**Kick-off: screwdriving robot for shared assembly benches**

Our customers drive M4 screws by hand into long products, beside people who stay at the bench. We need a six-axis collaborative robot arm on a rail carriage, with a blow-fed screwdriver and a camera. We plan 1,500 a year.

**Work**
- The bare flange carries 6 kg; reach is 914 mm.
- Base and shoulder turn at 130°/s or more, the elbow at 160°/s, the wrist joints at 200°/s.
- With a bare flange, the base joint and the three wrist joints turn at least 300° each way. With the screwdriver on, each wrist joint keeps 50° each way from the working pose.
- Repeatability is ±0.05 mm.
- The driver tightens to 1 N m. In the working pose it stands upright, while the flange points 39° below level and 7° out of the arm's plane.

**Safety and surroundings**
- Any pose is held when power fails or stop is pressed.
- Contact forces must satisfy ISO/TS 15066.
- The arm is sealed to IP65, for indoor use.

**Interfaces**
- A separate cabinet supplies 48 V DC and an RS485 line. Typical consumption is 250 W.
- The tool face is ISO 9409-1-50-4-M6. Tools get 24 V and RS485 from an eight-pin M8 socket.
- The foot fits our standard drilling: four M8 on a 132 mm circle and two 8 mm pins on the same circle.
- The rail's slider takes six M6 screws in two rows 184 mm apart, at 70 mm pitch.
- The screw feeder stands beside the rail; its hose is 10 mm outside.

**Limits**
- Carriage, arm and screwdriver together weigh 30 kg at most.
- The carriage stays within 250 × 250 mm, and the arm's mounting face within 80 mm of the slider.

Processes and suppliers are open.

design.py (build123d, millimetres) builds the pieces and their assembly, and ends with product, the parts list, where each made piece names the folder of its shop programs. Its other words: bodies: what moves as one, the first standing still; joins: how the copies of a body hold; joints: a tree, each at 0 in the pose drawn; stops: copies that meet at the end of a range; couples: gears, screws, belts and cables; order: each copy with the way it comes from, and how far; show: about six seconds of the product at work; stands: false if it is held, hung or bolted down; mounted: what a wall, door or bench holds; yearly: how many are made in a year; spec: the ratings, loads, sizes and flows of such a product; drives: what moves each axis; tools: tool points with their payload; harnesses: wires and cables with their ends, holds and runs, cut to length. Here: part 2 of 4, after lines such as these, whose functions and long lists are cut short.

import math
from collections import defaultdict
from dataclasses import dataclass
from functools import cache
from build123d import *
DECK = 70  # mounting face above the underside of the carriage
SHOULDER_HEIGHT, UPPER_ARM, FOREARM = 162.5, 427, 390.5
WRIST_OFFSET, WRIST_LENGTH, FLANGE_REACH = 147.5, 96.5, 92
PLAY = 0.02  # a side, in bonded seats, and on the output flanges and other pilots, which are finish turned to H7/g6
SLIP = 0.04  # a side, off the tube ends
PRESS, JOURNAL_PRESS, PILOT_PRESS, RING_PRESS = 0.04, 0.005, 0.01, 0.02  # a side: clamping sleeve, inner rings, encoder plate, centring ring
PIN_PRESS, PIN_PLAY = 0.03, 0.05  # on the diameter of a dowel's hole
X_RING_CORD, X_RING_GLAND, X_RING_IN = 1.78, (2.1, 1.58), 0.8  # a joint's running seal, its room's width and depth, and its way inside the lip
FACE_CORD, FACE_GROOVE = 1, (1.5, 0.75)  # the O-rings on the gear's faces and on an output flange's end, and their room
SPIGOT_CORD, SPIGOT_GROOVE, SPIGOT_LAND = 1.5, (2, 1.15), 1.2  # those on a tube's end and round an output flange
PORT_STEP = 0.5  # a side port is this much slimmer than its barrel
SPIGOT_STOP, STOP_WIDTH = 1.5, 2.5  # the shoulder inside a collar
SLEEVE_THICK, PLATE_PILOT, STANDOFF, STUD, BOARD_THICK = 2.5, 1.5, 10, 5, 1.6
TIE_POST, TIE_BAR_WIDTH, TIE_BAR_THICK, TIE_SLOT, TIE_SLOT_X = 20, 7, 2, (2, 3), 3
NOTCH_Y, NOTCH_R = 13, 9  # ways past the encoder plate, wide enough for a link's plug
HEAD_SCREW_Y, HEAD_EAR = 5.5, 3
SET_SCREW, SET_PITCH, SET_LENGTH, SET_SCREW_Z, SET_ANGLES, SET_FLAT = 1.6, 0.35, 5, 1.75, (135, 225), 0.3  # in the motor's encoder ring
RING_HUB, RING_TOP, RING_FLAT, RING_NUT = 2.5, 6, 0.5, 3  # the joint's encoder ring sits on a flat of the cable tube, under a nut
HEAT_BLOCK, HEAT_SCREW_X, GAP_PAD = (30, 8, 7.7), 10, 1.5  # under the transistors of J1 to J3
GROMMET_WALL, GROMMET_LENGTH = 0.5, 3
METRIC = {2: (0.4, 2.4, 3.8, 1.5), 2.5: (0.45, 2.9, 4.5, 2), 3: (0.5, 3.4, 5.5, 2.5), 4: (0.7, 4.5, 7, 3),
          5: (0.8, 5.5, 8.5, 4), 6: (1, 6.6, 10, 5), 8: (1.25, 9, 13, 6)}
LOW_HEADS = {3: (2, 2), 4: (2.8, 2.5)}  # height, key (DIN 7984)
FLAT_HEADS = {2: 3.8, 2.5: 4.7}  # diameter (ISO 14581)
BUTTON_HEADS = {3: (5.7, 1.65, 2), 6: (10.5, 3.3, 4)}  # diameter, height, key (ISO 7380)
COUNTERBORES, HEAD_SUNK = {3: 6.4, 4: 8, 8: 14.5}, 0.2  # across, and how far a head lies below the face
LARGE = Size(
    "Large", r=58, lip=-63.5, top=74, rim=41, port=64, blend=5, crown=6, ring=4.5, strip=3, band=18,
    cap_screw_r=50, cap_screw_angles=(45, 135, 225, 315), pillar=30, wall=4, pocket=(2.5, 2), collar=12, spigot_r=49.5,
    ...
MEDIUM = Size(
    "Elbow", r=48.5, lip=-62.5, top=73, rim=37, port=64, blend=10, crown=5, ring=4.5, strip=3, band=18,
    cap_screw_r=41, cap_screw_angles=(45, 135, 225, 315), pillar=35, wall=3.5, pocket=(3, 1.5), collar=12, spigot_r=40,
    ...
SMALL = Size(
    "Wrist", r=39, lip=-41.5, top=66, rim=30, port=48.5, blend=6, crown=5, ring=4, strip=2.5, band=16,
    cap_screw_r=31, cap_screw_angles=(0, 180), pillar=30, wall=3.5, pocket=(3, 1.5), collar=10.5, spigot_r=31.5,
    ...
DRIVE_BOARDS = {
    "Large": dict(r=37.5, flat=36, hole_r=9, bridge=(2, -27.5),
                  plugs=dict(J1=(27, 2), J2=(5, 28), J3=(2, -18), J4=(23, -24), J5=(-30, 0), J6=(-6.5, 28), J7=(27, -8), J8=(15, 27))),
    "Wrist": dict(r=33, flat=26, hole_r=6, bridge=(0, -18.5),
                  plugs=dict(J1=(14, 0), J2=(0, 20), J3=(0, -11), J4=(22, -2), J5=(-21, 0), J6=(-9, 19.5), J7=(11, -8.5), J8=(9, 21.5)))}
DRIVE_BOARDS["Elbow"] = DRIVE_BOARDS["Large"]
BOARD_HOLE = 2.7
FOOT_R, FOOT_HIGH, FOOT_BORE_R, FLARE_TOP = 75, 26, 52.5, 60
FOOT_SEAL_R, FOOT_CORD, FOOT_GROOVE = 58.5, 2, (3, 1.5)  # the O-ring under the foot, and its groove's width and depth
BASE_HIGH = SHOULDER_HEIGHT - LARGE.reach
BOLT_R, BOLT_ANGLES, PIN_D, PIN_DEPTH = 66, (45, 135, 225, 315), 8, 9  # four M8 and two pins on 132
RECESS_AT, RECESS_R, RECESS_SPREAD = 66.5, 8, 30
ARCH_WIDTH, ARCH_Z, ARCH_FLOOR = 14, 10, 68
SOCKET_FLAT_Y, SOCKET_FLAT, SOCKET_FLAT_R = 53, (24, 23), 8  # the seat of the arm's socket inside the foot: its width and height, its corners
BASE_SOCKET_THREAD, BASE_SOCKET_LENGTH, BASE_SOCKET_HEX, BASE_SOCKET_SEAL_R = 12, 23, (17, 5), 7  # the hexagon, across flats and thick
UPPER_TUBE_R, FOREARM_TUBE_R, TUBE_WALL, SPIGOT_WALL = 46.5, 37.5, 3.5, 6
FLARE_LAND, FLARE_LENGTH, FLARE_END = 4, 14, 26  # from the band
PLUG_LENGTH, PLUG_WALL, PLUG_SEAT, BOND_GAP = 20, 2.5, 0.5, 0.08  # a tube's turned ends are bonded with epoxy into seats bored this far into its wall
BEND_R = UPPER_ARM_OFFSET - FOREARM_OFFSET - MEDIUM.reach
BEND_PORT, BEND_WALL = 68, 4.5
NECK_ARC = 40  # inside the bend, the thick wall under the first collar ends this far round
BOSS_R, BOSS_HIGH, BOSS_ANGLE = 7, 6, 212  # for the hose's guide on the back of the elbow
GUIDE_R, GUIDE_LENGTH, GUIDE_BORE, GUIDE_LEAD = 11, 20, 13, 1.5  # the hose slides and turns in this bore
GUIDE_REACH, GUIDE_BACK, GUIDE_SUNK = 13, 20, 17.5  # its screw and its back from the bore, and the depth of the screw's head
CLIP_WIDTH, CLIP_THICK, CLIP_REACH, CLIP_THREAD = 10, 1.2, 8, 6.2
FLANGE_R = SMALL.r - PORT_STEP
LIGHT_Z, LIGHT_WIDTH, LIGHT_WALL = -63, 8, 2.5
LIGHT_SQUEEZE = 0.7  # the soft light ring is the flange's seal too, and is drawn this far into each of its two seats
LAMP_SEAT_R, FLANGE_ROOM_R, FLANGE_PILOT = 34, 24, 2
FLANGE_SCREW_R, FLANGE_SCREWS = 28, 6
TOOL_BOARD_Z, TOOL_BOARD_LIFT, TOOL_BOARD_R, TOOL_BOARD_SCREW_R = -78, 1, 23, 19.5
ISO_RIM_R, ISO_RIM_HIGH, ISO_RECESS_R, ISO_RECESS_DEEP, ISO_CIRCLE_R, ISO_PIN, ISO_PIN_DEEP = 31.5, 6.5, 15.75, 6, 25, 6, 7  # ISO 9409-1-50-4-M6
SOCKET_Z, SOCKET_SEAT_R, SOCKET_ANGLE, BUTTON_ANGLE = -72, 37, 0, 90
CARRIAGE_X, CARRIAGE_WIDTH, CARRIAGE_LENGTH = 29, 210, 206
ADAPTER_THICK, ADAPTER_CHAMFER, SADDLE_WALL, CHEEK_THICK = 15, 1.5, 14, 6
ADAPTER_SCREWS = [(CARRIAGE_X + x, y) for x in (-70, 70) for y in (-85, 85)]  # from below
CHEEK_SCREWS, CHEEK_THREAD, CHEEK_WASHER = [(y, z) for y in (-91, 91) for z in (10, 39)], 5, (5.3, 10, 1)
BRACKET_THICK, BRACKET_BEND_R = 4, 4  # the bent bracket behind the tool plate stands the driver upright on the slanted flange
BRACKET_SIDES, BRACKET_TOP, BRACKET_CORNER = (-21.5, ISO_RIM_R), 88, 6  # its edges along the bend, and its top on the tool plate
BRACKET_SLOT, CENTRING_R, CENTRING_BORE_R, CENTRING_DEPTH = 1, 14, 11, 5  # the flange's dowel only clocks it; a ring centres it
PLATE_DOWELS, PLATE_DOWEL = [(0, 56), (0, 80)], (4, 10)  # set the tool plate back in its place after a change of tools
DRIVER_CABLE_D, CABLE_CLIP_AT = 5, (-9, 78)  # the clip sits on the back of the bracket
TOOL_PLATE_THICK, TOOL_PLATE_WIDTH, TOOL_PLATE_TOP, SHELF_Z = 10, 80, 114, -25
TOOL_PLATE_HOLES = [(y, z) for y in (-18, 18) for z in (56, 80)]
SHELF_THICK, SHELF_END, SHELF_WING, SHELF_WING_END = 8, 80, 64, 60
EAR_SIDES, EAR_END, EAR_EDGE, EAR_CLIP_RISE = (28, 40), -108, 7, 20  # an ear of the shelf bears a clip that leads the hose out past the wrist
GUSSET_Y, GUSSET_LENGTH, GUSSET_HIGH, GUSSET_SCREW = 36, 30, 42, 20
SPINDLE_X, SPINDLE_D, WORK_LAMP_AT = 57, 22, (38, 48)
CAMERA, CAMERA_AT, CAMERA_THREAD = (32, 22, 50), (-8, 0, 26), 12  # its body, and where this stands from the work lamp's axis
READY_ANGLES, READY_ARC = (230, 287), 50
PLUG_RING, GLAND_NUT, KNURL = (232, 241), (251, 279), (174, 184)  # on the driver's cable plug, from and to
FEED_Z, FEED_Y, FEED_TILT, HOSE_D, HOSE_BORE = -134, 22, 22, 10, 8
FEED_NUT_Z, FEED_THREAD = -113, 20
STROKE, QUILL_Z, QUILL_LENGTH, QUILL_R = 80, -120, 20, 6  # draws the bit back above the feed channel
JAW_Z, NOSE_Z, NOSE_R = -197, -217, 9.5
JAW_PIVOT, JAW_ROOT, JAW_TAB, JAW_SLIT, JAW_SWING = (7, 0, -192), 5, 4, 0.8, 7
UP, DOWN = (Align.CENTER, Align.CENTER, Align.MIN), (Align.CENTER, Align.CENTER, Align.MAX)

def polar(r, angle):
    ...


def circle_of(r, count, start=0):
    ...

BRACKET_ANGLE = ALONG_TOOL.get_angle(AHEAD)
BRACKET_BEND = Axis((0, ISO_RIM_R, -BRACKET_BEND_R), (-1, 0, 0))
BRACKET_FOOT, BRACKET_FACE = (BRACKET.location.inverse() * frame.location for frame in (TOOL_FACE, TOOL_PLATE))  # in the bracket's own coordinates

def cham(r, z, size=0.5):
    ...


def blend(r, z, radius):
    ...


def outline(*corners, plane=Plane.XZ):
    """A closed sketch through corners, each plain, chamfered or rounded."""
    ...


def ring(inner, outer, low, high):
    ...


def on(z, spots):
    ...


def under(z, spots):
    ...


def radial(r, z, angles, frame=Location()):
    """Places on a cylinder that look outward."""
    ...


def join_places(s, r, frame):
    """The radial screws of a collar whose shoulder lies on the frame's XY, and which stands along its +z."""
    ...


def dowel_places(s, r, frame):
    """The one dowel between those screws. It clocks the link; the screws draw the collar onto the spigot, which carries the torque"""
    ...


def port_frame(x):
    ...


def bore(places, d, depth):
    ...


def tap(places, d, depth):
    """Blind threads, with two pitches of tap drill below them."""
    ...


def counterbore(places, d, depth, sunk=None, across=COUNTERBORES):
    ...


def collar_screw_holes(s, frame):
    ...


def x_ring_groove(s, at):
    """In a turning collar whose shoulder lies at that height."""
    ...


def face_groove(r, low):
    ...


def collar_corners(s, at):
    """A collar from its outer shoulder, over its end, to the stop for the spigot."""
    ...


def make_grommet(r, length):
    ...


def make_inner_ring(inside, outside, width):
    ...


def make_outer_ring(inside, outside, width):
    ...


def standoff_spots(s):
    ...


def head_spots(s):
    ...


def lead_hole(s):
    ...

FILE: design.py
def make_output_ring(s):
    """Its bore has a flat, so that it goes back on at the same angle."""
    bore_r = s.tube_bearing[1] / 2
    with BuildPart() as disc:
        revolve(outline(cham(bore_r, 3, 0.2), (bore_r + 1, 3), (bore_r + 1, 3.5), (s.encoder_r - 3.6, 3.5), (s.encoder_r - 3.6, RING_TOP), (bore_r, RING_TOP)))
        with Locations((bore_r - RING_FLAT, 0, RING_TOP)):
            Box(2 * RING_FLAT, bore_r, RING_TOP - 3.5, align=(Align.MIN, Align.CENTER, Align.MAX))
    return disc.part


def make_ring_nut(d):
    with BuildPart() as nut:
        with BuildSketch():
            RegularPolygon(d / 2 + 1, 6, major_radius=False)
            Circle(d / 2, mode=Mode.SUBTRACT)
        extrude(amount=RING_NUT)
    return nut.part


def make_read_head(s):
    near, foot, far = 7 - s.encoder_r, -1 - s.encoder_r, -6 - s.encoder_r
    with BuildPart() as head:
        extrude(outline((foot, 0), (foot, 6.5), (near, 6.5), (near, 7.8), (far, 7.8), (far, 0)), amount=3, both=True)
        with Locations((s.head_x, 0, 0)):
            Box(foot - far, 2 * HEAD_SCREW_Y + 4, HEAD_EAR, align=UP)
        bore(on(HEAD_EAR, head_spots(s)), METRIC[2][1], HEAD_EAR)
    return head.part


def make_drive_board(s):
    sizes = DRIVE_BOARDS[s.name]
    with BuildPart() as board:
        with BuildSketch():
            Circle(sizes["r"])
            Rectangle(2 * sizes["flat"], 2 * sizes["flat"], mode=Mode.INTERSECT)
            if s is SMALL:
                with Locations((s.notch_x, NOTCH_Y)):
                    Circle(NOTCH_R - 1, mode=Mode.SUBTRACT)  # the link's plug passes here
            else:
                with Locations(Rot(0, 0, s.lead_angle) * Pos(sizes["r"], 0)):
                    SlotCenterToCenter(2 * (sizes["r"] - MEDIUM.lead_r - 2), lead_hole(s), mode=Mode.SUBTRACT)  # the motor's leads rise here
            Circle(sizes["hole_r"], mode=Mode.SUBTRACT)
        extrude(amount=BOARD_THICK)
        bore(on(BOARD_THICK, standoff_spots(s)), BOARD_HOLE, BOARD_THICK)
    return board.part


HEAT_BLOCK_THREADS = [(k * HEAT_SCREW_X, 0) for k in (-1, 1)]


def make_heat_block():
    """Leads the bridge's 6 W into the encoder plate, and so into the housing."""
    with BuildPart() as block:
        Box(*HEAT_BLOCK, align=UP)
        bore(under(0, HEAT_BLOCK_THREADS), 3, HEAT_BLOCK[2])
    return block.part


def make_gap_pad(*sizes):
    with BuildPart() as pad:  # drawn at its free thickness; the board squeezes it by a fifth to a quarter
        Box(*sizes, align=UP)
    return pad.part


def make_tie_bar(s):
    span = 2 * standoff_spots(s)[0][0]
    with BuildPart() as bar:
        with BuildSketch():
            SlotCenterToCenter(span, TIE_BAR_WIDTH)
            with GridLocations(span, 0, 2, 1):
                Circle(METRIC[2.5][1] / 2, mode=Mode.SUBTRACT)
            with GridLocations(2 * TIE_SLOT_X, 0, 4, 1):
                RectangleRounded(*TIE_SLOT, 0.5, mode=Mode.SUBTRACT)
        extrude(amount=TIE_BAR_THICK)
    return bar.part


TOOL_BOARD_SCREWS = circle_of(TOOL_BOARD_SCREW_R, 2, 155)


def make_tool_board():
    with BuildPart() as board:
        Cylinder(TOOL_BOARD_R, BOARD_THICK, align=UP)
        bore(on(BOARD_THICK, TOOL_BOARD_SCREWS), BOARD_HOLE, BOARD_THICK)
    return board.part


# ---------------------------------------------------------------- base and links
def recess_outline():
    """A bolt's recess in the flare, opening toward +x."""
    apex = RECESS_AT - RECESS_R / math.sin(math.radians(RECESS_SPREAD))
    half = 40 * math.tan(math.radians(RECESS_SPREAD))
    return outline(blend(apex, 0, RECESS_R), (apex + 40, -half), (apex + 40, half), plane=Plane.XY.offset(FOOT_HIGH))


BOLTS, PINS = [polar(BOLT_R, a) for a in BOLT_ANGLES], circle_of(BOLT_R, 2)


def base_outline():
    neck_r, throat_r = LARGE.r - PORT_STEP, LARGE.spigot_r - STOP_WIDTH
    return outline(cham(FOOT_BORE_R, 0), cham(FOOT_R, 0, 1), blend(FOOT_R, FOOT_HIGH + 3, 18), blend(neck_r, FLARE_TOP, 70),
                   (neck_r, BASE_HIGH), *collar_corners(LARGE, BASE_HIGH), (throat_r, BASE_HIGH - 6), (FOOT_BORE_R, BASE_HIGH - 12))


def make_base():
    with BuildPart() as base:
        revolve(base_outline())
        revolve(x_ring_groove(LARGE, BASE_HIGH), mode=Mode.SUBTRACT)
        for angle in BOLT_ANGLES:
            extrude(Rot(0, 0, angle) * recess_outline(), amount=BASE_HIGH, dir=(0, 0, 1), mode=Mode.SUBTRACT)
        counterbore(on(FOOT_HIGH, BOLTS), 8, FOOT_HIGH)
        bore(under(0, PINS), PIN_D + PIN_PLAY, PIN_DEPTH)
        revolve(ring(FOOT_SEAL_R - FOOT_GROOVE[0] / 2, FOOT_SEAL_R + FOOT_GROOVE[0] / 2, 0, FOOT_GROOVE[1]), mode=Mode.SUBTRACT)
        with BuildSketch(Plane.XZ.offset(ARCH_FLOOR)):
            SlotCenterToCenter(2 * ARCH_Z, ARCH_WIDTH, rotation=90)
        extrude(amount=FOOT_R - ARCH_FLOOR, mode=Mode.SUBTRACT)
        collar_screw_holes(LARGE, Pos(0, 0, BASE_HIGH))
        with BuildSketch(), Locations((0, SOCKET_FLAT_R - SOCKET_FLAT_Y)):
            SlotCenterToCenter(SOCKET_FLAT[0], 2 * SOCKET_FLAT_R)
        extrude(amount=SOCKET_FLAT[1], mode=Mode.SUBTRACT)
        bore(radial(ARCH_FLOOR, ARCH_Z, [270]), BASE_SOCKET_THREAD, ARCH_FLOOR - SOCKET_FLAT_Y)  # M12 x 1 for the arm's socket
    return base.part


def tube_frames(wide, slim, length):
    """Shoulders of the two collars that a tube joins; J4's cap looks the other way than J2's and J3's."""
    return [(wide, Location()), (slim, Pos(0, 0, length) * (Rot(0, 180, 0) if slim is SMALL else Rot(180, 0, 0)))]


def spigot_corners(s):
    """A tube's spigot, from its end past the O-ring's rebate to the far edge of the band's seat; the collar's shoulder lies at z = 0."""
    low, sealed, neck_r = 0.3 - SPIGOT_STOP, SPIGOT_GROOVE[1] - SPIGOT_STOP, s.spigot_r - SPIGOT_GROOVE[0]
    return [cham(s.spigot_r - SPIGOT_WALL, low), (neck_r, low), (neck_r, sealed), cham(s.spigot_r - SLIP, sealed, 0.3),
            (s.spigot_r - SLIP, s.collar), (s.collar_r, s.collar), (s.collar_r, s.band)]


def plug_corners(r, at):
    """The plug that is bonded into a tube of radius r, from its shoulder to its bore."""
    plug_r = r - TUBE_WALL + PLUG_SEAT
    return [(plug_r - BOND_GAP, at), cham(plug_r - BOND_GAP, at + PLUG_LENGTH), cham(plug_r - PLUG_WALL, at + PLUG_LENGTH, 1)]


def spigot_holes(s):
    bore(join_places(s, s.spigot_r, Location()), s.join_screw[0], 8)
    bore(dowel_places(s, s.spigot_r, Location()), s.dowel[0] - PIN_PRESS, 8)


def make_flared_end(s, r):
    flare_r, mouth_r, bore_r = s.r - PORT_STEP, s.spigot_r - SPIGOT_WALL, r - TUBE_WALL + PLUG_SEAT - PLUG_WALL
    with BuildPart() as end:
        revolve(outline(*spigot_corners(s), (flare_r, s.band), blend(flare_r, s.band + FLARE_LAND, 3), blend(r, s.band + FLARE_LENGTH, 25),
                        (r, s.band + FLARE_END), *plug_corners(r, s.band + FLARE_END), (bore_r, s.band + FLARE_END - 3), (mouth_r, s.band + FLARE_END - 7)))
        spigot_holes(s)
    return end.part


def make_plain_end(s, r):
    mouth_r, bore_r = s.spigot_r - SPIGOT_WALL, r - TUBE_WALL + PLUG_SEAT - PLUG_WALL
    with BuildPart() as end:
        revolve(outline(*spigot_corners(s), *plug_corners(r, s.band), (bore_r, s.band + 2), (mouth_r, s.collar)))
        spigot_holes(s)
    return end.part


def tube_span(wide, slim, length):
    """Where the tube itself begins and ends; length runs from one collar's shoulder (z = 0) to the other's."""
    return wide.band + FLARE_END, length - slim.band


def make_link_tube(wide, slim, length, r):
    (low, high), bore_r, seat_r, deep = tube_span(wide, slim, length), r - TUBE_WALL, r - TUBE_WALL + PLUG_SEAT, PLUG_LENGTH + 1
    with BuildPart() as tube:
        revolve(outline(cham(seat_r, low), (r, low), (r, high), cham(seat_r, high), (seat_r, high - deep), (bore_r, high - deep - 1),
                        (bore_r, low + deep + 1), (seat_r, low + deep)))
    return tube.part


UPPER_TUBE = (LARGE, MEDIUM, UPPER_ARM - LARGE.port - MEDIUM.port, UPPER_TUBE_R)
FOREARM_TUBE = (MEDIUM, SMALL, FOREARM - BEND_PORT - SMALL.port, FOREARM_TUBE_R)
BEND_FRAMES = (Pos(0, 0, BEND_R), port_frame(BEND_PORT))
HOSE_BOSS = Pos(BEND_R, 0, BEND_R) * Rot(0, BOSS_ANGLE, 0) * Pos(0, 0, BEND_R + MEDIUM.r - PORT_STEP + BOSS_HIGH)


def bend_body(r):
    """A quarter bend from J3's axis into the forearm's, between the two shoulders."""
    with BuildPart() as bend:
        with BuildSketch(Plane.XY.offset(BEND_R)):
            Circle(r)
        revolve(axis=Axis((BEND_R, 0, BEND_R), (0, -1, 0)), revolution_arc=90)
        with Locations(port_frame(BEND_R) * Rot(0, 0, 180)):
            Cylinder(r, BEND_PORT - BEND_R, align=UP)
    return bend.part


def hose_boss():
    with BuildPart() as boss, Locations(HOSE_BOSS):
        Cylinder(BOSS_R, BOSS_HIGH + 2, align=DOWN)
    return boss.part


def make_elbow_bend(collar=None):
    s, outer = MEDIUM, MEDIUM.r - PORT_STEP
    with BuildPart() as neck:
        revolve(outline(*(collar or collar_corners(s, 0)), (s.spigot_r - STOP_WIDTH, -4), (outer - 3, -11), (outer - 3, -2)))
    with BuildPart() as necks:
        add(BEND_FRAMES[0] * neck.part)
        split(bisect_by=Plane(Pos(BEND_R, 0, BEND_R) * Rot(0, -NECK_ARC, 0)))
        add(BEND_FRAMES[1] * neck.part)
    with BuildPart() as bend:
        add(bend_body(outer))
        add(bend_body(outer - BEND_WALL), mode=Mode.SUBTRACT)
        add(necks.part)
        add(hose_boss())
        if not collar:
            tap([HOSE_BOSS], 4, CLIP_THREAD)
            revolve(x_ring_groove(s, BEND_R), mode=Mode.SUBTRACT)
            for frame in BEND_FRAMES:
                collar_screw_holes(s, frame)
    return bend.part


# ---------------------------------------------------------------- tool flange
FLANGE_SCREW_SPOTS = circle_of(FLANGE_SCREW_R, FLANGE_SCREWS, 45)
LAMP_LEAD = radial(LAMP_SEAT_R, LIGHT_Z + LIGHT_WIDTH / 2, [75])


def flange_collar_outline():
    s, low = SMALL, LIGHT_Z - FLANGE_PILOT
    return outline(cham(FLANGE_ROOM_R, low), cham(LAMP_SEAT_R - PLAY, low), (LAMP_SEAT_R - PLAY, LIGHT_Z + LIGHT_WIDTH),
                   (FLANGE_R, LIGHT_Z + LIGHT_WIDTH), (FLANGE_R, -s.reach), *collar_corners(s, -s.reach)[:-1], (FLANGE_ROOM_R, s.flange_z))


def make_flange_collar():
    s = SMALL
    with BuildPart() as collar:
        revolve(flange_collar_outline())
        revolve(x_ring_groove(s, -s.reach), mode=Mode.SUBTRACT)
        collar_screw_holes(s, Pos(0, 0, -s.reach))
        counterbore(on(s.flange_z, FLANGE_SCREW_SPOTS), 3, 20, sunk=5)
        bore(LAMP_LEAD, 5, 12)
    return collar.part


def make_light_ring():
    with BuildPart() as lens:
        revolve(ring(FLANGE_R - LIGHT_WALL, FLANGE_R - 0.1, LIGHT_Z - LIGHT_SQUEEZE, LIGHT_Z + LIGHT_WIDTH + LIGHT_SQUEEZE))
    return lens.part


def make_lamp_strip():
    with BuildPart() as strip:
        revolve(ring(LAMP_SEAT_R, LAMP_SEAT_R + 0.5, LIGHT_Z + 1, LIGHT_Z + LIGHT_WIDTH - 1))
        with Locations(*radial(LAMP_SEAT_R + 0.3, LIGHT_Z + LIGHT_WIDTH / 2, range(0, 360, 20))):
            Box(3.5, 3.5, 1.6, align=UP)
    return strip.part


def make_tool_flange():
    face, step, seat = -FLANGE_REACH, ISO_RIM_HIGH - FLANGE_REACH, LIGHT_Z - FLANGE_PILOT
    with BuildPart() as flange:
        revolve(outline((0, face + ISO_RECESS_DEEP), (ISO_RECESS_R, face + ISO_RECESS_DEEP), cham(ISO_RECESS_R, face), cham(ISO_RIM_R, face),
                        (ISO_RIM_R, step), cham(FLANGE_R, step, 2.5), (FLANGE_R, LIGHT_Z), cham(LAMP_SEAT_R, LIGHT_Z, 0.3), (LAMP_SEAT_R, seat),
                        (FLANGE_ROOM_R, seat), (FLANGE_ROOM_R, TOOL_BOARD_Z), (TOOL_BOARD_SCREW_R - 2.5, TOOL_BOARD_Z),
                        (TOOL_BOARD_SCREW_R - 2.5, TOOL_BOARD_Z - 5), (0, TOOL_BOARD_Z - 5)))
        tap(under(face, circle_of(ISO_CIRCLE_R, 4, 45)), 6, 9)
        bore(under(face, [polar(ISO_CIRCLE_R, SOCKET_ANGLE)]), ISO_PIN, ISO_PIN_DEEP)
        tap(on(seat, FLANGE_SCREW_SPOTS), 3, 6.5)
        tap(on(TOOL_BOARD_Z, TOOL_BOARD_SCREWS), 2.5, 5.5)
        bore(radial(FLANGE_R, SOCKET_Z, (SOCKET_ANGLE, BUTTON_ANGLE)), 12, FLANGE_R - SOCKET_SEAT_R)
        bore(radial(FLANGE_R, SOCKET_Z, (SOCKET_ANGLE, BUTTON_ANGLE)), 8, FLANGE_R - FLANGE_ROOM_R + 2)  # M8 x 1
    return flange.part


def make_tool_socket():
    with BuildPart() as socket:
        revolve(outline((0, -8), cham(4, -8), (4, 0), (5.5, 0), cham(5.5, 2.5), (4, 2.5), cham(4, 8, 0.3), (0, 8)))
        bore(on(8, [(0, 0), *circle_of(2, 7)]), 0.7, 4)
    return socket.part


def make_button():
    with BuildPart() as button:
        revolve(outline((0, -10), cham(4, -10), (4, 0), (5.8, 0), cham(5.8, 2.2), (4.4, 2.2), (4.4, 1.4), (4, 1.4), blend(4, 3, 0.8), (0, 3)))
    return button.part


def make_base_socket():
    """Screwed in from inside the foot, where a spanner takes its hexagon."""
    r, (flats, thick), mouth = BASE_SOCKET_THREAD / 2, BASE_SOCKET_HEX, BASE_SOCKET_LENGTH
    with BuildPart() as socket:
        revolve(outline((0, 0), (r, 0), cham(r, mouth), (5, mouth), (5, mouth - 6), (4, mouth - 6), (4, mouth - 1), (0, mouth - 1)))
        with BuildSketch():
            RegularPolygon(flats / 2, 6, major_radius=False, rotation=30)
        extrude(amount=-thick)
        revolve(face_groove(BASE_SOCKET_SEAL_R, -FACE_GROOVE[1]), mode=Mode.SUBTRACT)
        bore(on(mouth - 1, circle_of(2.2, 2)), 2, 5)
        bore(on(mouth - 1, [polar(2.6, a) for a in (65, 115, 245, 295)]), 0.8, 5)
    return socket.part


# ---------------------------------------------------------------- carriage
SADDLE_HIGH, SADDLE_HALF = DECK - ADAPTER_THICK, CARRIAGE_WIDTH / 2 - CHEEK_THICK
CHEEK_FRAMES = [Plane((CARRIAGE_X + k * SADDLE_HALF, 0, 0), (0, k, 0), (k, 0, 0)).location for k in (1, -1)]
SLIDER_THREADS = [(CARRIAGE_X + k * (SADDLE_HALF - SADDLE_WALL / 2), y) for k in (1, -1) for y in (-70, 0, 70)]  # for the rail's slider


def make_adapter_plate():
    with BuildPart() as plate:
        with BuildSketch(), Locations((CARRIAGE_X, 0)):
            RectangleRounded(CARRIAGE_WIDTH, CARRIAGE_LENGTH, 2)
        extrude(amount=-ADAPTER_THICK)
        chamfer(plate.edges().group_by(Axis.Z)[-1], ADAPTER_CHAMFER)
        bore(on(0, BOLTS), 8, ADAPTER_THICK)
        bore(on(0, PINS), PIN_D - PIN_PRESS, 8)
        tap(under(-ADAPTER_THICK, ADAPTER_SCREWS), 6, 10)
    return plate.part


def saddle_corners():
    a, b, roof = SADDLE_HALF, SADDLE_HALF - SADDLE_WALL, SADDLE_HIGH - 12
    return [(CARRIAGE_X + x, z) for x, z in ((-a, 0), (-b, 0), (-b, roof), (b, roof), (b, 0), (a, 0), (a, SADDLE_HIGH), (-a, SADDLE_HIGH))]


def make_saddle():
    with BuildPart() as saddle:
        extrude(outline(*saddle_corners()), amount=CARRIAGE_LENGTH / 2, both=True)
        bore(on(SADDLE_HIGH, ADAPTER_SCREWS), METRIC[6][1], 12)
        bore([frame * p for frame in CHEEK_FRAMES for p in on(0, CHEEK_SCREWS)], CHEEK_THREAD, SADDLE_WALL)
        tap(under(0, SLIDER_THREADS), 6, 12)
    return saddle.part


def make_cheek():
    with BuildPart() as cheek:
        with BuildSketch(), Locations((0, SADDLE_HIGH / 2)):
            RectangleRounded(CARRIAGE_LENGTH, SADDLE_HIGH, 1)
        extrude(amount=CHEEK_THICK)
        bore(on(CHEEK_THICK, CHEEK_SCREWS), METRIC[CHEEK_THREAD][1], CHEEK_THICK)
    return cheek.part


# ---------------------------------------------------------------- screwdriver and its holder
BRACKET_BOLTS = [BRACKET_FOOT * p for p in on(BRACKET_THICK, circle_of(ISO_CIRCLE_R, 4, 45))]
BRACKET_THREADS, BRACKET_DOWELS = ([BRACKET_FACE * p for p in on(0, spots)] for spots in ([*TOOL_PLATE_HOLES, CABLE_CLIP_AT], PLATE_DOWELS))
PLATE_DOWEL_DEPTH = PLATE_DOWEL[1] - BRACKET_THICK + 0.5
SHELF_SCREWS = [(y, SHELF_Z + SHELF_THICK / 2) for y in (-GUSSET_Y + 8, GUSSET_Y - 8)]
GUSSET_SCREWS = [(y, SHELF_Z + SHELF_THICK + 30) for y in (-GUSSET_Y, GUSSET_Y)]
GUSSET_FEET = [(TOOL_PLATE_THICK + GUSSET_SCREW, y) for y in (-GUSSET_Y, GUSSET_Y)]


def bracket_foot():
    with BuildSketch() as foot:
        Circle(ISO_RIM_R)
        with Locations((BRACKET_SIDES[0], 0)):
            Rectangle(BRACKET_SIDES[1] - BRACKET_SIDES[0], ISO_RIM_R, align=Align.MIN)
        fillet(foot.vertices().sort_by_distance((BRACKET_SIDES[0], ISO_RIM_R / 2, 0))[0], BRACKET_CORNER)
    return foot.sketch


def bracket_slot():
    with BuildSketch(Plane(BRACKET_FOOT)) as slot, Locations(Rot(0, 0, SOCKET_ANGLE) * Pos(ISO_CIRCLE_R, 0)):
        SlotCenterToCenter(BRACKET_SLOT, ISO_PIN + PIN_PLAY)
    return slot.sketch


def bracket_leg():
    """The face that bears on the tool plate, from the end of the bend upward."""
    face = Plane(BRACKET_FACE)
    far, near = (face.to_local_coords(Vector(x, ISO_RIM_R, -BRACKET_BEND_R)) for x in BRACKET_SIDES)
    return outline((near.X, near.Y), (far.X, far.Y), blend(far.X, BRACKET_TOP, BRACKET_CORNER), blend(near.X, BRACKET_TOP, BRACKET_CORNER), plane=face)


def make_tool_bracket():
    """Its foot mates with ISO 9409-1-50-4-M6."""
    with BuildPart() as bracket:
        extrude(bracket_foot(), amount=BRACKET_THICK)
        revolve(bracket.faces().sort_by(Axis.Y)[-1], BRACKET_BEND, BRACKET_ANGLE)
        extrude(bracket_leg(), amount=-BRACKET_THICK)
        extrude(bracket_slot(), amount=BRACKET_THICK, mode=Mode.SUBTRACT)
        bore([Pos(0, 0, BRACKET_THICK)], 2 * CENTRING_R, BRACKET_THICK)
        bore(BRACKET_BOLTS, METRIC[6][1], BRACKET_THICK)
        bore(BRACKET_THREADS, 4, BRACKET_THICK)
        bore(BRACKET_DOWELS, PLATE_DOWEL[0] + PIN_PLAY, BRACKET_THICK)
    return bracket.part


def make_centring_ring():
    pilot_r, seat_r, top = ISO_RECESS_R - PLAY, CENTRING_R + RING_PRESS, BRACKET_THICK - HEAD_SUNK
    with BuildPart() as pilot:
        revolve(outline(cham(CENTRING_BORE_R, -CENTRING_DEPTH, 0.3), cham(pilot_r, -CENTRING_DEPTH), (pilot_r, 0), (seat_r, 0),
                        cham(seat_r, top), cham(CENTRING_BORE_R, top, 0.3)))
    return pilot.part


def make_tool_plate():
    half = TOOL_PLATE_WIDTH / 2
    with BuildPart() as plate:
        with BuildSketch():
            with Locations((0, TOOL_PLATE_TOP - half)):
                Circle(half)
                Rectangle(TOOL_PLATE_WIDTH, TOOL_PLATE_TOP - half - SHELF_Z, align=(Align.CENTER, Align.MAX))
        extrude(amount=TOOL_PLATE_THICK)
        counterbore(on(TOOL_PLATE_THICK, TOOL_PLATE_HOLES), 4, TOOL_PLATE_THICK)
        counterbore(under(0, SHELF_SCREWS + GUSSET_SCREWS), 3, TOOL_PLATE_THICK)
        bore(under(0, PLATE_DOWELS), PLATE_DOWEL[0] - PIN_PRESS, PLATE_DOWEL_DEPTH)
    return plate.part


EAR_SCREW = Pos(EAR_SIDES[1], EAR_END + EAR_EDGE, SHELF_Z + SHELF_THICK / 2) * Plane.YZ.location


def make_shelf():
    half, (back, front) = TOOL_PLATE_WIDTH / 2, EAR_SIDES
    with BuildPart() as shelf:
        extrude(outline((TOOL_PLATE_THICK, -half), blend(back, -half, 8), blend(back, EAR_END, 2), blend(front, EAR_END, 2), blend(front, -half, 8),
                        blend(SHELF_END, -half, 8), blend(SHELF_END, half, 8), blend(SHELF_WING_END, SHELF_WING, 8),
                        blend(TOOL_PLATE_THICK, SHELF_WING, 8), plane=Plane.XY.offset(SHELF_Z)), amount=SHELF_THICK)
        bore(under(SHELF_Z, [(SPINDLE_X, 0)]), SPINDLE_D + 0.2, SHELF_THICK)
        bore(under(SHELF_Z, GUSSET_FEET), METRIC[3][1], SHELF_THICK)
        bore(under(SHELF_Z, [WORK_LAMP_AT]), CAMERA_THREAD + 0.2, SHELF_THICK)
        tap([Plane.YZ.location * p for p in under(TOOL_PLATE_THICK, SHELF_SCREWS)], 3, 10.5)
        tap([EAR_SCREW], 4, CLIP_THREAD)
    return shelf.part


GUSSET_THREADS = [Pos(0, 30, 0) * Rot(0, -90, 0), Pos(GUSSET_SCREW, 0, 0) * Rot(90, 0, 0)]


def make_gusset():
    with BuildPart() as gusset:
        extrude(outline((0, 0), (GUSSET_LENGTH, 0), blend(GUSSET_LENGTH, GUSSET_HIGH - 18, 3), blend(10, GUSSET_HIGH, 3), (0, GUSSET_HIGH),
                        plane=Plane.XY), amount=SHELF_THICK / 2, both=True)
        tap(GUSSET_THREADS, 3, 10.5)
    return gusset.part

def make_screwdriver():
    """Spindle with its plug, drive and stroke sleeve; the thread under its shoulder is M22 x 1, that for the feed head M20 x 1."""
    r, seat, drawn_back = SPINDLE_D / 2, SHELF_Z + SHELF_THICK, QUILL_Z + QUILL_LENGTH + STROKE
    with BuildPart() as driver:
        revolve(outline((0, 285), (4, 285), (4, GLAND_NUT[0]), (9, GLAND_NUT[0]), (12.5, 246), (12.5, 217), (14.5, 210), (14.5, KNURL[1]), cham(15.5, KNURL[1]),
                        cham(15.5, KNURL[0]), (11.5, KNURL[0]), (11.5, 112), (12.5, 112), (14.5, 103), (14.5, 85), cham(17, 85, 1.5), (17, -8),
                        (14, -8), (14, seat), (r, seat), (r, -38), (r - 0.7, -38), (r - 0.7, FEED_NUT_Z), (FEED_THREAD / 2, FEED_NUT_Z),
                        cham(FEED_THREAD / 2, FEED_Z), (1.55, FEED_Z), (1.55, QUILL_Z), (QUILL_R, QUILL_Z), (QUILL_R, drawn_back), (0, drawn_back)))
        with BuildSketch(Plane.XY.offset(-8)):
            RectangleRounded(40, 40, 5)
        extrude(amount=18)
        with BuildSketch(Plane.XY.offset(GLAND_NUT[0])):
            RegularPolygon(7.5, 6, major_radius=False)
        extrude(amount=GLAND_NUT[1] - GLAND_NUT[0])
        for z in (185, 189, 192, 204):
            revolve(ring(14, 16, z, z + 1), mode=Mode.SUBTRACT)
        with Locations((0, 0, KNURL[0])), PolarLocations(15.5, 30):
            Box(1, 1, KNURL[1] - KNURL[0], align=UP, rotation=(0, 0, 45), mode=Mode.SUBTRACT)
        add(make_plug_ring(), mode=Mode.SUBTRACT)
        for angle in READY_ANGLES:
            revolve(Rot(0, 0, angle) * ring(15, 18, 61, 67), revolution_arc=READY_ARC, mode=Mode.SUBTRACT)
        with Locations(*radial(15, 35, [280])):
            Box(9, 5, 3, align=UP, mode=Mode.SUBTRACT)
    return driver.part


def make_plug_ring():
    """The metal ring that locks the two halves of the driver's cable plug."""
    with BuildPart() as lock:
        revolve(ring(11, 12.7, *PLUG_RING))
    return lock.part


def make_ready_lamp():
    with BuildPart() as lamp:
        revolve(ring(15, 17, 61, 67), revolution_arc=READY_ARC)
    return lamp.part


def make_fault_lamp():
    with BuildPart() as lamp:
        Box(9, 5, 2.3, align=UP)
    return lamp.part


def make_quill():
    """Carries the bit up and down in the stroke sleeve"""
    r, top = QUILL_R - 0.05, QUILL_Z + QUILL_LENGTH
    with BuildPart() as quill:
        revolve(outline((1.55, QUILL_Z), (r, QUILL_Z), (r, top), (0, top), (0, top - 2), (3.05, top - 2), (3.05, QUILL_Z + 2), (1.55, QUILL_Z + 2)))
    return quill.part


def make_bit():
    low, top = QUILL_Z + 2.05, QUILL_Z + QUILL_LENGTH - 2.05
    with BuildPart() as bit:
        revolve(outline((0, top), (3, top), (3, low), (1.5, low), (1.5, -246), (0.4, -250), (0, -250)))
    return bit.part


def make_spindle_nut():
    with BuildPart() as nut:
        revolve(outline((SPINDLE_D / 2, 0), (15, 0), cham(15, -11, 1), (SPINDLE_D / 2, -11)))
        with PolarLocations(18.5, 2):
            Box(10, 30, 11, align=DOWN, mode=Mode.SUBTRACT)
    return nut.part


FEED_INLET = Pos(0, -FEED_Y, FEED_Z - 4) * Rot(FEED_TILT, 0, 0)
FEED_CLAMP_SCREW = FEED_INLET * Pos(8.5, 5, -3)


def make_feed_head():
    """A screw is blown down the slanted channel, under the drawn-back bit, and hangs by its head in the jaws."""
    channel, foot = FEED_Y / math.sin(math.radians(FEED_TILT)), -186
    with BuildPart() as head:
        revolve(outline((0, FEED_NUT_Z), cham(12.5, FEED_NUT_Z, 1), (12.5, FEED_Z), cham(13.5, FEED_Z), (13.5, FEED_Z - 4),
                        (NOSE_R, FEED_Z - 4), cham(NOSE_R, JAW_Z), (0, JAW_Z)))
        extrude(outline((11, FEED_Z - 4), (-14, FEED_Z - 4), (-30, FEED_Z - 10), (-30, FEED_Z - 12), (-33, FEED_Z - 13), (-33, FEED_Z - 15),
                        (-38, FEED_Z - 17), (-36, FEED_Z - 22), (-32, FEED_Z - 22), (-20, foot), (11, foot), plane=Plane.YZ), amount=11, both=True)
        with Locations(FEED_INLET):
            Cylinder(HOSE_D / 2 + 1, 8, align=DOWN)
        with Locations(FEED_CLAMP_SCREW):
            add(make_screw(2.5, 4, 2.5, METRIC[2.5][3]))
        bore([Pos(0, 0, FEED_NUT_Z)], FEED_THREAD, FEED_NUT_Z - FEED_Z)
        bore([Pos(0, 0, FEED_Z)], 4, FEED_Z - JAW_Z)
        bore([FEED_INLET * Pos(0, 0, 1)], HOSE_BORE, channel + 1)
        bore(under(JAW_Z, [(0, 0)]), HOSE_BORE + 0.4, 20)
        with Locations((0, 0, foot)), PolarLocations(JAW_ROOT, 2):
            Box(NOSE_R, JAW_TAB + 0.2, foot - JAW_Z, align=(Align.MIN, Align.CENTER, Align.MAX), mode=Mode.SUBTRACT)
        with PolarLocations(0, 2), Locations(JAW_PIVOT):
            Cylinder(0.75, JAW_TAB + 2, rotation=(90, 0, 0))
    return head.part


def make_feed_jaw():
    """Half of the nose. The screw's head pushes it open against a spring inside the feed head"""
    top, pivot_z, tail = JAW_Z - 0.5, JAW_PIVOT[2], 5
    with BuildPart() as jaw:
        revolve(outline((HOSE_BORE / 2 + 0.3, top), cham(NOSE_R, top), cham(NOSE_R, NOSE_Z, 2), (2.1, NOSE_Z), (2.1, NOSE_Z + 5), (HOSE_BORE / 2, NOSE_Z + 9)))
        split(bisect_by=Plane.YZ.offset(JAW_SLIT / 2))
        extrude(outline((JAW_ROOT, top - 1), (NOSE_R - 0.7, top - 1), (NOSE_R - 0.7, pivot_z + tail),
                        (JAW_ROOT + tail * math.tan(math.radians(JAW_SWING)), pivot_z + tail), (JAW_ROOT, pivot_z)), amount=JAW_TAB / 2, both=True)
        with Locations(JAW_PIVOT):
            Cylinder(0.8, JAW_TAB, rotation=(90, 0, 0), mode=Mode.SUBTRACT)
    return jaw.part


def make_camera():
    """Looks down through the work lamp, which is screwed on its lens tube (M12 x 0.5) and clamps it to the shelf."""
    r, seat = CAMERA_THREAD / 2, SHELF_Z + SHELF_THICK
    with BuildPart() as camera:
        with Locations(CAMERA_AT):
            Box(*CAMERA, align=UP)
        fillet(camera.edges().filter_by(Axis.Z), 2)
        revolve(outline((0, SHELF_Z - 9), cham(r, SHELF_Z - 9), (r, seat), (r + 1.5, seat), (r + 1.5, CAMERA_AT[2]), (0, CAMERA_AT[2])))
    return camera.part


def make_work_lamp():
    with BuildPart() as lamp:
        revolve(outline((CAMERA_THREAD / 2, 0), (10, 0), (10, -6), (27, -25), (27, -33), (12, -33), (CAMERA_THREAD / 2, -10)))
    return lamp.part


def make_work_lamp_lens():
    with BuildPart() as lens:
        revolve(outline((12, -33), (28, -33), blend(28, -39, 1), (14, -39)))
    return lens.part


PLUG_ELBOW, PLUG_TAIL, PLUG_TURN = 17, 20, 270
PLUG_EXIT = radial(PLUG_TAIL, PLUG_ELBOW, [PLUG_TURN])[0]


def make_tool_plug():
    with BuildPart() as plug:
        revolve(outline((4, 2.5), cham(5.5, 2.5), cham(5.5, 13), (4.5, 13), blend(4.5, PLUG_ELBOW + 5, 1), (0, PLUG_ELBOW + 5), (0, 8.5), (4, 8.5)))
        with Locations(PLUG_EXIT):
            Cylinder(3.5, PLUG_TAIL, align=DOWN)
    return plug.part


# ---------------------------------------------------------------- standard parts
def make_screw(d, length, high, key):
    with BuildPart() as screw:
        revolve(outline((0, -length), (d / 2, -length), (d / 2, 0), (METRIC[d][2] / 2, 0), cham(METRIC[d][2] / 2, high, d / 10), (0, high)))
        with BuildSketch(Plane.XY.offset(high)):
            RegularPolygon(key / 2, 6, major_radius=False)
        extrude(amount=-0.55 * high, mode=Mode.SUBTRACT)
    return screw.part


def make_flat_head_screw(d, length):
    head_r = FLAT_HEADS[d] / 2
    with BuildPart() as screw:
        revolve(outline((0, -length), (d / 2, -length), (d / 2, d / 2 - head_r), (head_r, 0), (0, 0)))
        with BuildSketch():
            RegularPolygon(0.4 * d, 6)
        extrude(amount=-0.35 * d, mode=Mode.SUBTRACT)
    return screw.part


def make_button_head_screw(d, length):
    across, high, key = BUTTON_HEADS[d]
    with BuildPart() as screw:
        revolve(outline((0, -length), (d / 2, -length), (d / 2, 0), (across / 2, 0), blend(across / 2, high, 0.9 * high), (0, high)))
        with BuildSketch(Plane.XY.offset(high)):
            RegularPolygon(key / 2, 6, major_radius=False)
        extrude(amount=-0.6 * high, mode=Mode.SUBTRACT)
    return screw.part


def make_set_screw(length):
    with BuildPart() as screw:
        revolve(outline((0, -length), cham(SET_SCREW / 2, -length, 0.2), (SET_SCREW / 2, 0), (0, 0)))
        with BuildSketch():
            RegularPolygon(0.35, 6, major_radius=False)
        extrude(amount=-1.2, mode=Mode.SUBTRACT)
    return screw.part


def clip_eye(d):
    """Where the cable lies in a P-clip whose screw is at the origin; it runs along y."""
    return Pos(d / 2 + CLIP_REACH, 0, d / 2 + CLIP_THICK)


def make_p_clip(d):
    x, _, z = clip_eye(d).position
    with BuildPart() as clip:
        Cylinder(CLIP_WIDTH / 2, 2 * CLIP_THICK, align=UP)
        Box(x, CLIP_WIDTH, 2 * CLIP_THICK, align=(Align.MIN, Align.CENTER, Align.MIN))
        with Locations(clip_eye(d) * Rot(90, 0, 0)):
            Cylinder(z, CLIP_WIDTH)
            Cylinder(d / 2, CLIP_WIDTH, mode=Mode.SUBTRACT)
        bore(under(0, [(0, 0)]), METRIC[4][1], 2 * CLIP_THICK)
    return clip.part


GUIDE_SCREW = Pos(-GUIDE_REACH, GUIDE_R, 0) * Rot(-90, 0, 0)


def make_hose_guide():
    """The hose runs along z."""
    with BuildPart() as guide:
        extrude(outline(blend(-GUIDE_BACK, -GUIDE_R, 1), blend(GUIDE_R, -GUIDE_R, GUIDE_R - 1), blend(GUIDE_R, GUIDE_R, GUIDE_R - 1),
                        blend(-GUIDE_BACK, GUIDE_R, 2), plane=Plane.XY), amount=GUIDE_LENGTH / 2, both=True)
        bore([Pos(0, 0, GUIDE_LENGTH / 2)], GUIDE_BORE, GUIDE_LENGTH)
        chamfer(guide.edges(Select.LAST).filter_by(GeomType.CIRCLE), GUIDE_LEAD)
        counterbore([GUIDE_SCREW], 4, 2 * GUIDE_R, GUIDE_SUNK)
    return guide.part


def make_washer(inside, outside, thick):
    with BuildPart() as washer:
        revolve(ring(inside / 2, outside / 2, 0, thick))
    return washer.part


def make_o_ring(inside, cord):
    with BuildPart() as seal:
        Torus((inside + cord) / 2, cord / 2)
    return seal.part


def make_x_ring(s):
    """Drawn stretched onto its collar, at its free section."""
    middle, half, waist = s.x_ring_r + X_RING_GLAND[1] / 2, X_RING_CORD / 2, 0.45
    with BuildPart() as seal:
        with BuildSketch(Plane.XZ), Locations((middle, 0)):
            RectangleRounded(X_RING_CORD, X_RING_CORD, 0.4)
            with PolarLocations(half + waist / 2, 4):
                Circle(waist, mode=Mode.SUBTRACT)
        revolve()
    return seal.part


def make_standoff(d, length):
    with BuildPart() as standoff:
        with BuildSketch():
            RegularPolygon(d / 2 + 1, 6, major_radius=False, rotation=30)
        extrude(amount=length)
        Cylinder(d / 2, STUD, align=DOWN)
        bore([Pos(0, 0, length)], d, 7)
    return standoff.part


def make_pin(d, length):
    with BuildPart() as pin:
        revolve(outline((0, 0), cham(d / 2, 0), cham(d / 2, length), (0, length)))
    return pin.part


def make_pull_dowel(d, length):
    with BuildPart() as pin:
        revolve(outline((0, -length), cham(d / 2, -length), cham(d / 2, 0, 0.2), (0.3 * d, 0), (0.3 * d, -d), (0, -d)))
    return pin.part


# ---------------------------------------------------------------- parts list: each piece, and the place and body of each copy
PIECES, SHAPES, PLACES = {}, {}, defaultdict(list)
LINKS = ["base", "shoulder", "upper arm", "forearm", "wrist 1", "wrist 2", "flange"]
BODIES = defaultdict(list, {link: [] for link in LINKS})
JOINS, JOINTS, COUPLES, DRIVES = [], [], [], []
WHITE, CAP_WHITE, BLUE, DARK = "#eceef0 paint", "#eceef0 plastic", "#101f86 rubber", "#34363f paint"
ALUMINIUM, CASTING, BRIGHT = "aluminium 6061-T6", "aluminium A356", "anodised aluminium"
GAP_PAD_SOLD = "self-adhesive insulating thermal gap pad {} x {} x {}, 6 W/m K"


def made(name, material, finish, *shape, **more):
    PIECES[name], SHAPES[name] = {"folder": name.lower().replace(" ", "_"), "material": material, "finish": finish, **more}, shape
    return name


def bought(name, sold_as, material, finish, grams, *shape, **more):
    PIECES[name], SHAPES[name] = {"bought": sold_as, "material": material, "finish": finish, "grams": grams, **more}, shape
    return name


def screw(d, length, *_, finish="zinc steel"):
    """Set with medium threadlocker, but for those of the caps, which their seals keep tight."""
    name = f"Screw M{d}x{length}"
    PIECES[name], SHAPES[name] = {"bought": f"ISO4762 M{d}x{length}", "finish": finish}, (make_screw, d, length, d, METRIC[d][3])
    return name


def collar_screw(d, length):
    return bought(f"Low head screw M{d}x{length}", f"low head socket screw DIN 7984 M{d} x {length}, 8.8, with an all-round locking and sealing patch", "steel", "zinc steel",
                  round(0.01 * d**2 * length, 1), make_screw, d, length, *LOW_HEADS[d], threads=threads(d, [(0, 0)], 0, -length, male=True))


def flat_head_screw(d, length, *_):
    return bought(f"Countersunk screw M{d}x{length}", f"countersunk screw ISO 14581 M{d} x {length}, with locking patch", "steel", "zinc steel",
                  round(0.006 * d**2 * length, 1), make_flat_head_screw, d, length, threads=threads(d, [(0, 0)], (d - FLAT_HEADS[d]) / 2, -length, male=True))


def button_head_screw(d, length):
    name = f"Button head screw M{d}x{length}"
    PIECES[name], SHAPES[name] = {"bought": f"ISO7380 M{d}x{length}", "finish": "zinc steel"}, (make_button_head_screw, d, length)
    return name


def set_screw(length):
    return bought(f"Set screw M{SET_SCREW}x{length}", f"flat point set screw ISO 4026 M{SET_SCREW} x {length}, with locking patch", "steel", "blackened steel", 0.06,
                  make_set_screw, length, threads=threads(SET_SCREW, [(0, 0)], 0, -length, True, SET_PITCH))


def set_threads(tips, length):
    return [{"male": False, "d": SET_SCREW, "pitch": SET_PITCH, "from": list((tip * Pos(0, 0, length)).position), "to": list(tip.position)} for tip in tips]


def pull_dowel(d, length, *_):
    return bought(f"Pull dowel {d}x{length}", f"hardened dowel pin {d} x {length}, tapped for a puller", "hardened steel", "bright steel",
                  round(0.005 * d**2 * length, 1), make_pull_dowel, d, length)


def p_clip(d, colour="black"):
    return bought(f"P-clip {d}", f"nylon P-clip {d} mm, {CLIP_WIDTH} wide, M4, {colour}", "PA6", f"{colour} plastic", round(0.35 + d / 20, 1), make_p_clip, d, flexible=True)


def o_ring(inside, cord):
    name = f"O-ring {inside:g}x{cord}"
    PIECES[name], SHAPES[name] = {"bought": f"ORING {inside:g}x{cord}", "material": "rubber NBR"}, (make_o_ring, inside, cord)
    return name


def face_seal(r):
    return o_ring(2 * r - FACE_CORD, FACE_CORD)


def ball_bearing(name, sizes, grams, clearance=""):
    """Its inner and its outer ring."""
    sold_as = "sealed thin section ball bearing {}, {} x {} x {}".format(*sizes) + clearance
    return [bought(f"{name} {side} ring", sold_as, "bearing steel", "bright steel", share * grams, make, *sizes[1:])
            for side, share, make in (("inner", 0.4, make_inner_ring), ("outer", 0.6, make_outer_ring))]


def pin(d, length):
    name = f"Dowel {d}x{length}"
    PIECES[name], SHAPES[name] = {"bought": f"ISO2338 {d}x{length}"}, (make_pin, d, length)
    return name


def grommet(d, length=GROMMET_LENGTH):
    return bought(f"Grommet {d:g}", f"edge grommet for a {d:g} mm bore", "rubber EPDM", "black rubber", 0.3, make_grommet, d / 2, length)


def threads(d, spots, start, end, male=False, pitch=None):
    return [{"male": male, "d": d, "pitch": pitch or METRIC[d][0], "from": [x, y, start], "to": [x, y, end]} for x, y in spots]


def standoff(name, d, length):
    ends = threads(d, [(0, 0)], 0, -STUD, male=True) + threads(d, [(0, 0)], length, length - 7)
    return bought(name, f"male-female hexagon standoff M{d} x {length} + {STUD}, {d + 2} across flats", "brass", "nickel",
                  round(0.007 * (d + 2) ** 2 * length, 1), make_standoff, d, length, threads=ends)


def place(piece, body, frame, places=(Location(),)):
    """Lists copies of a piece, and gives their names."""
    names = [f"{piece}-{len(PLACES[piece]) + k + 1}" for k in range(len(places))]
    PLACES[piece] += [frame.location * p for p in places]
    BODIES[body] += names
    return names


def join(copies, other, how):
    JOINS.extend([copy, other[0], how] for copy in copies)


def put(copies, side=None, travel=150):
    return {"put": copies, "from": list(side), "travel": travel} if side else {"put": copies}


def place_of(copy):
    piece, _, number = copy.rpartition("-")
    return PLACES[piece][int(number) - 1]


def axis_of(copy):
    return Plane(place_of(copy)).z_dir


def drive_in(screws):
    """Steps for screws, each along its own axis."""
    if all((axis_of(copy) - axis_of(screws[0])).length < 1e-6 for copy in screws):
        return [put(screws, axis_of(screws[0]), 60)]
    return [put([copy], axis_of(copy), 20) for copy in screws]


def group(name, *steps):
    return {"group": name, "steps": list(steps)}


def stretch_on(copies):
    """A rubber ring is stretched onto the barrel or tube before the joint is closed, and slid home over the screws at this step"""
    return {"put": copies, "in_place": "opened"}


def roll_on(copies):
    """A seal is stretched over the end of its spigot or collar, and drops into the groove."""
    return {"put": copies, "in_place": "opened"}


def spring_on(copies):
    """A split ring is opened at its cut and laid round the collar."""
    return {"put": copies, "in_place": "opened"}
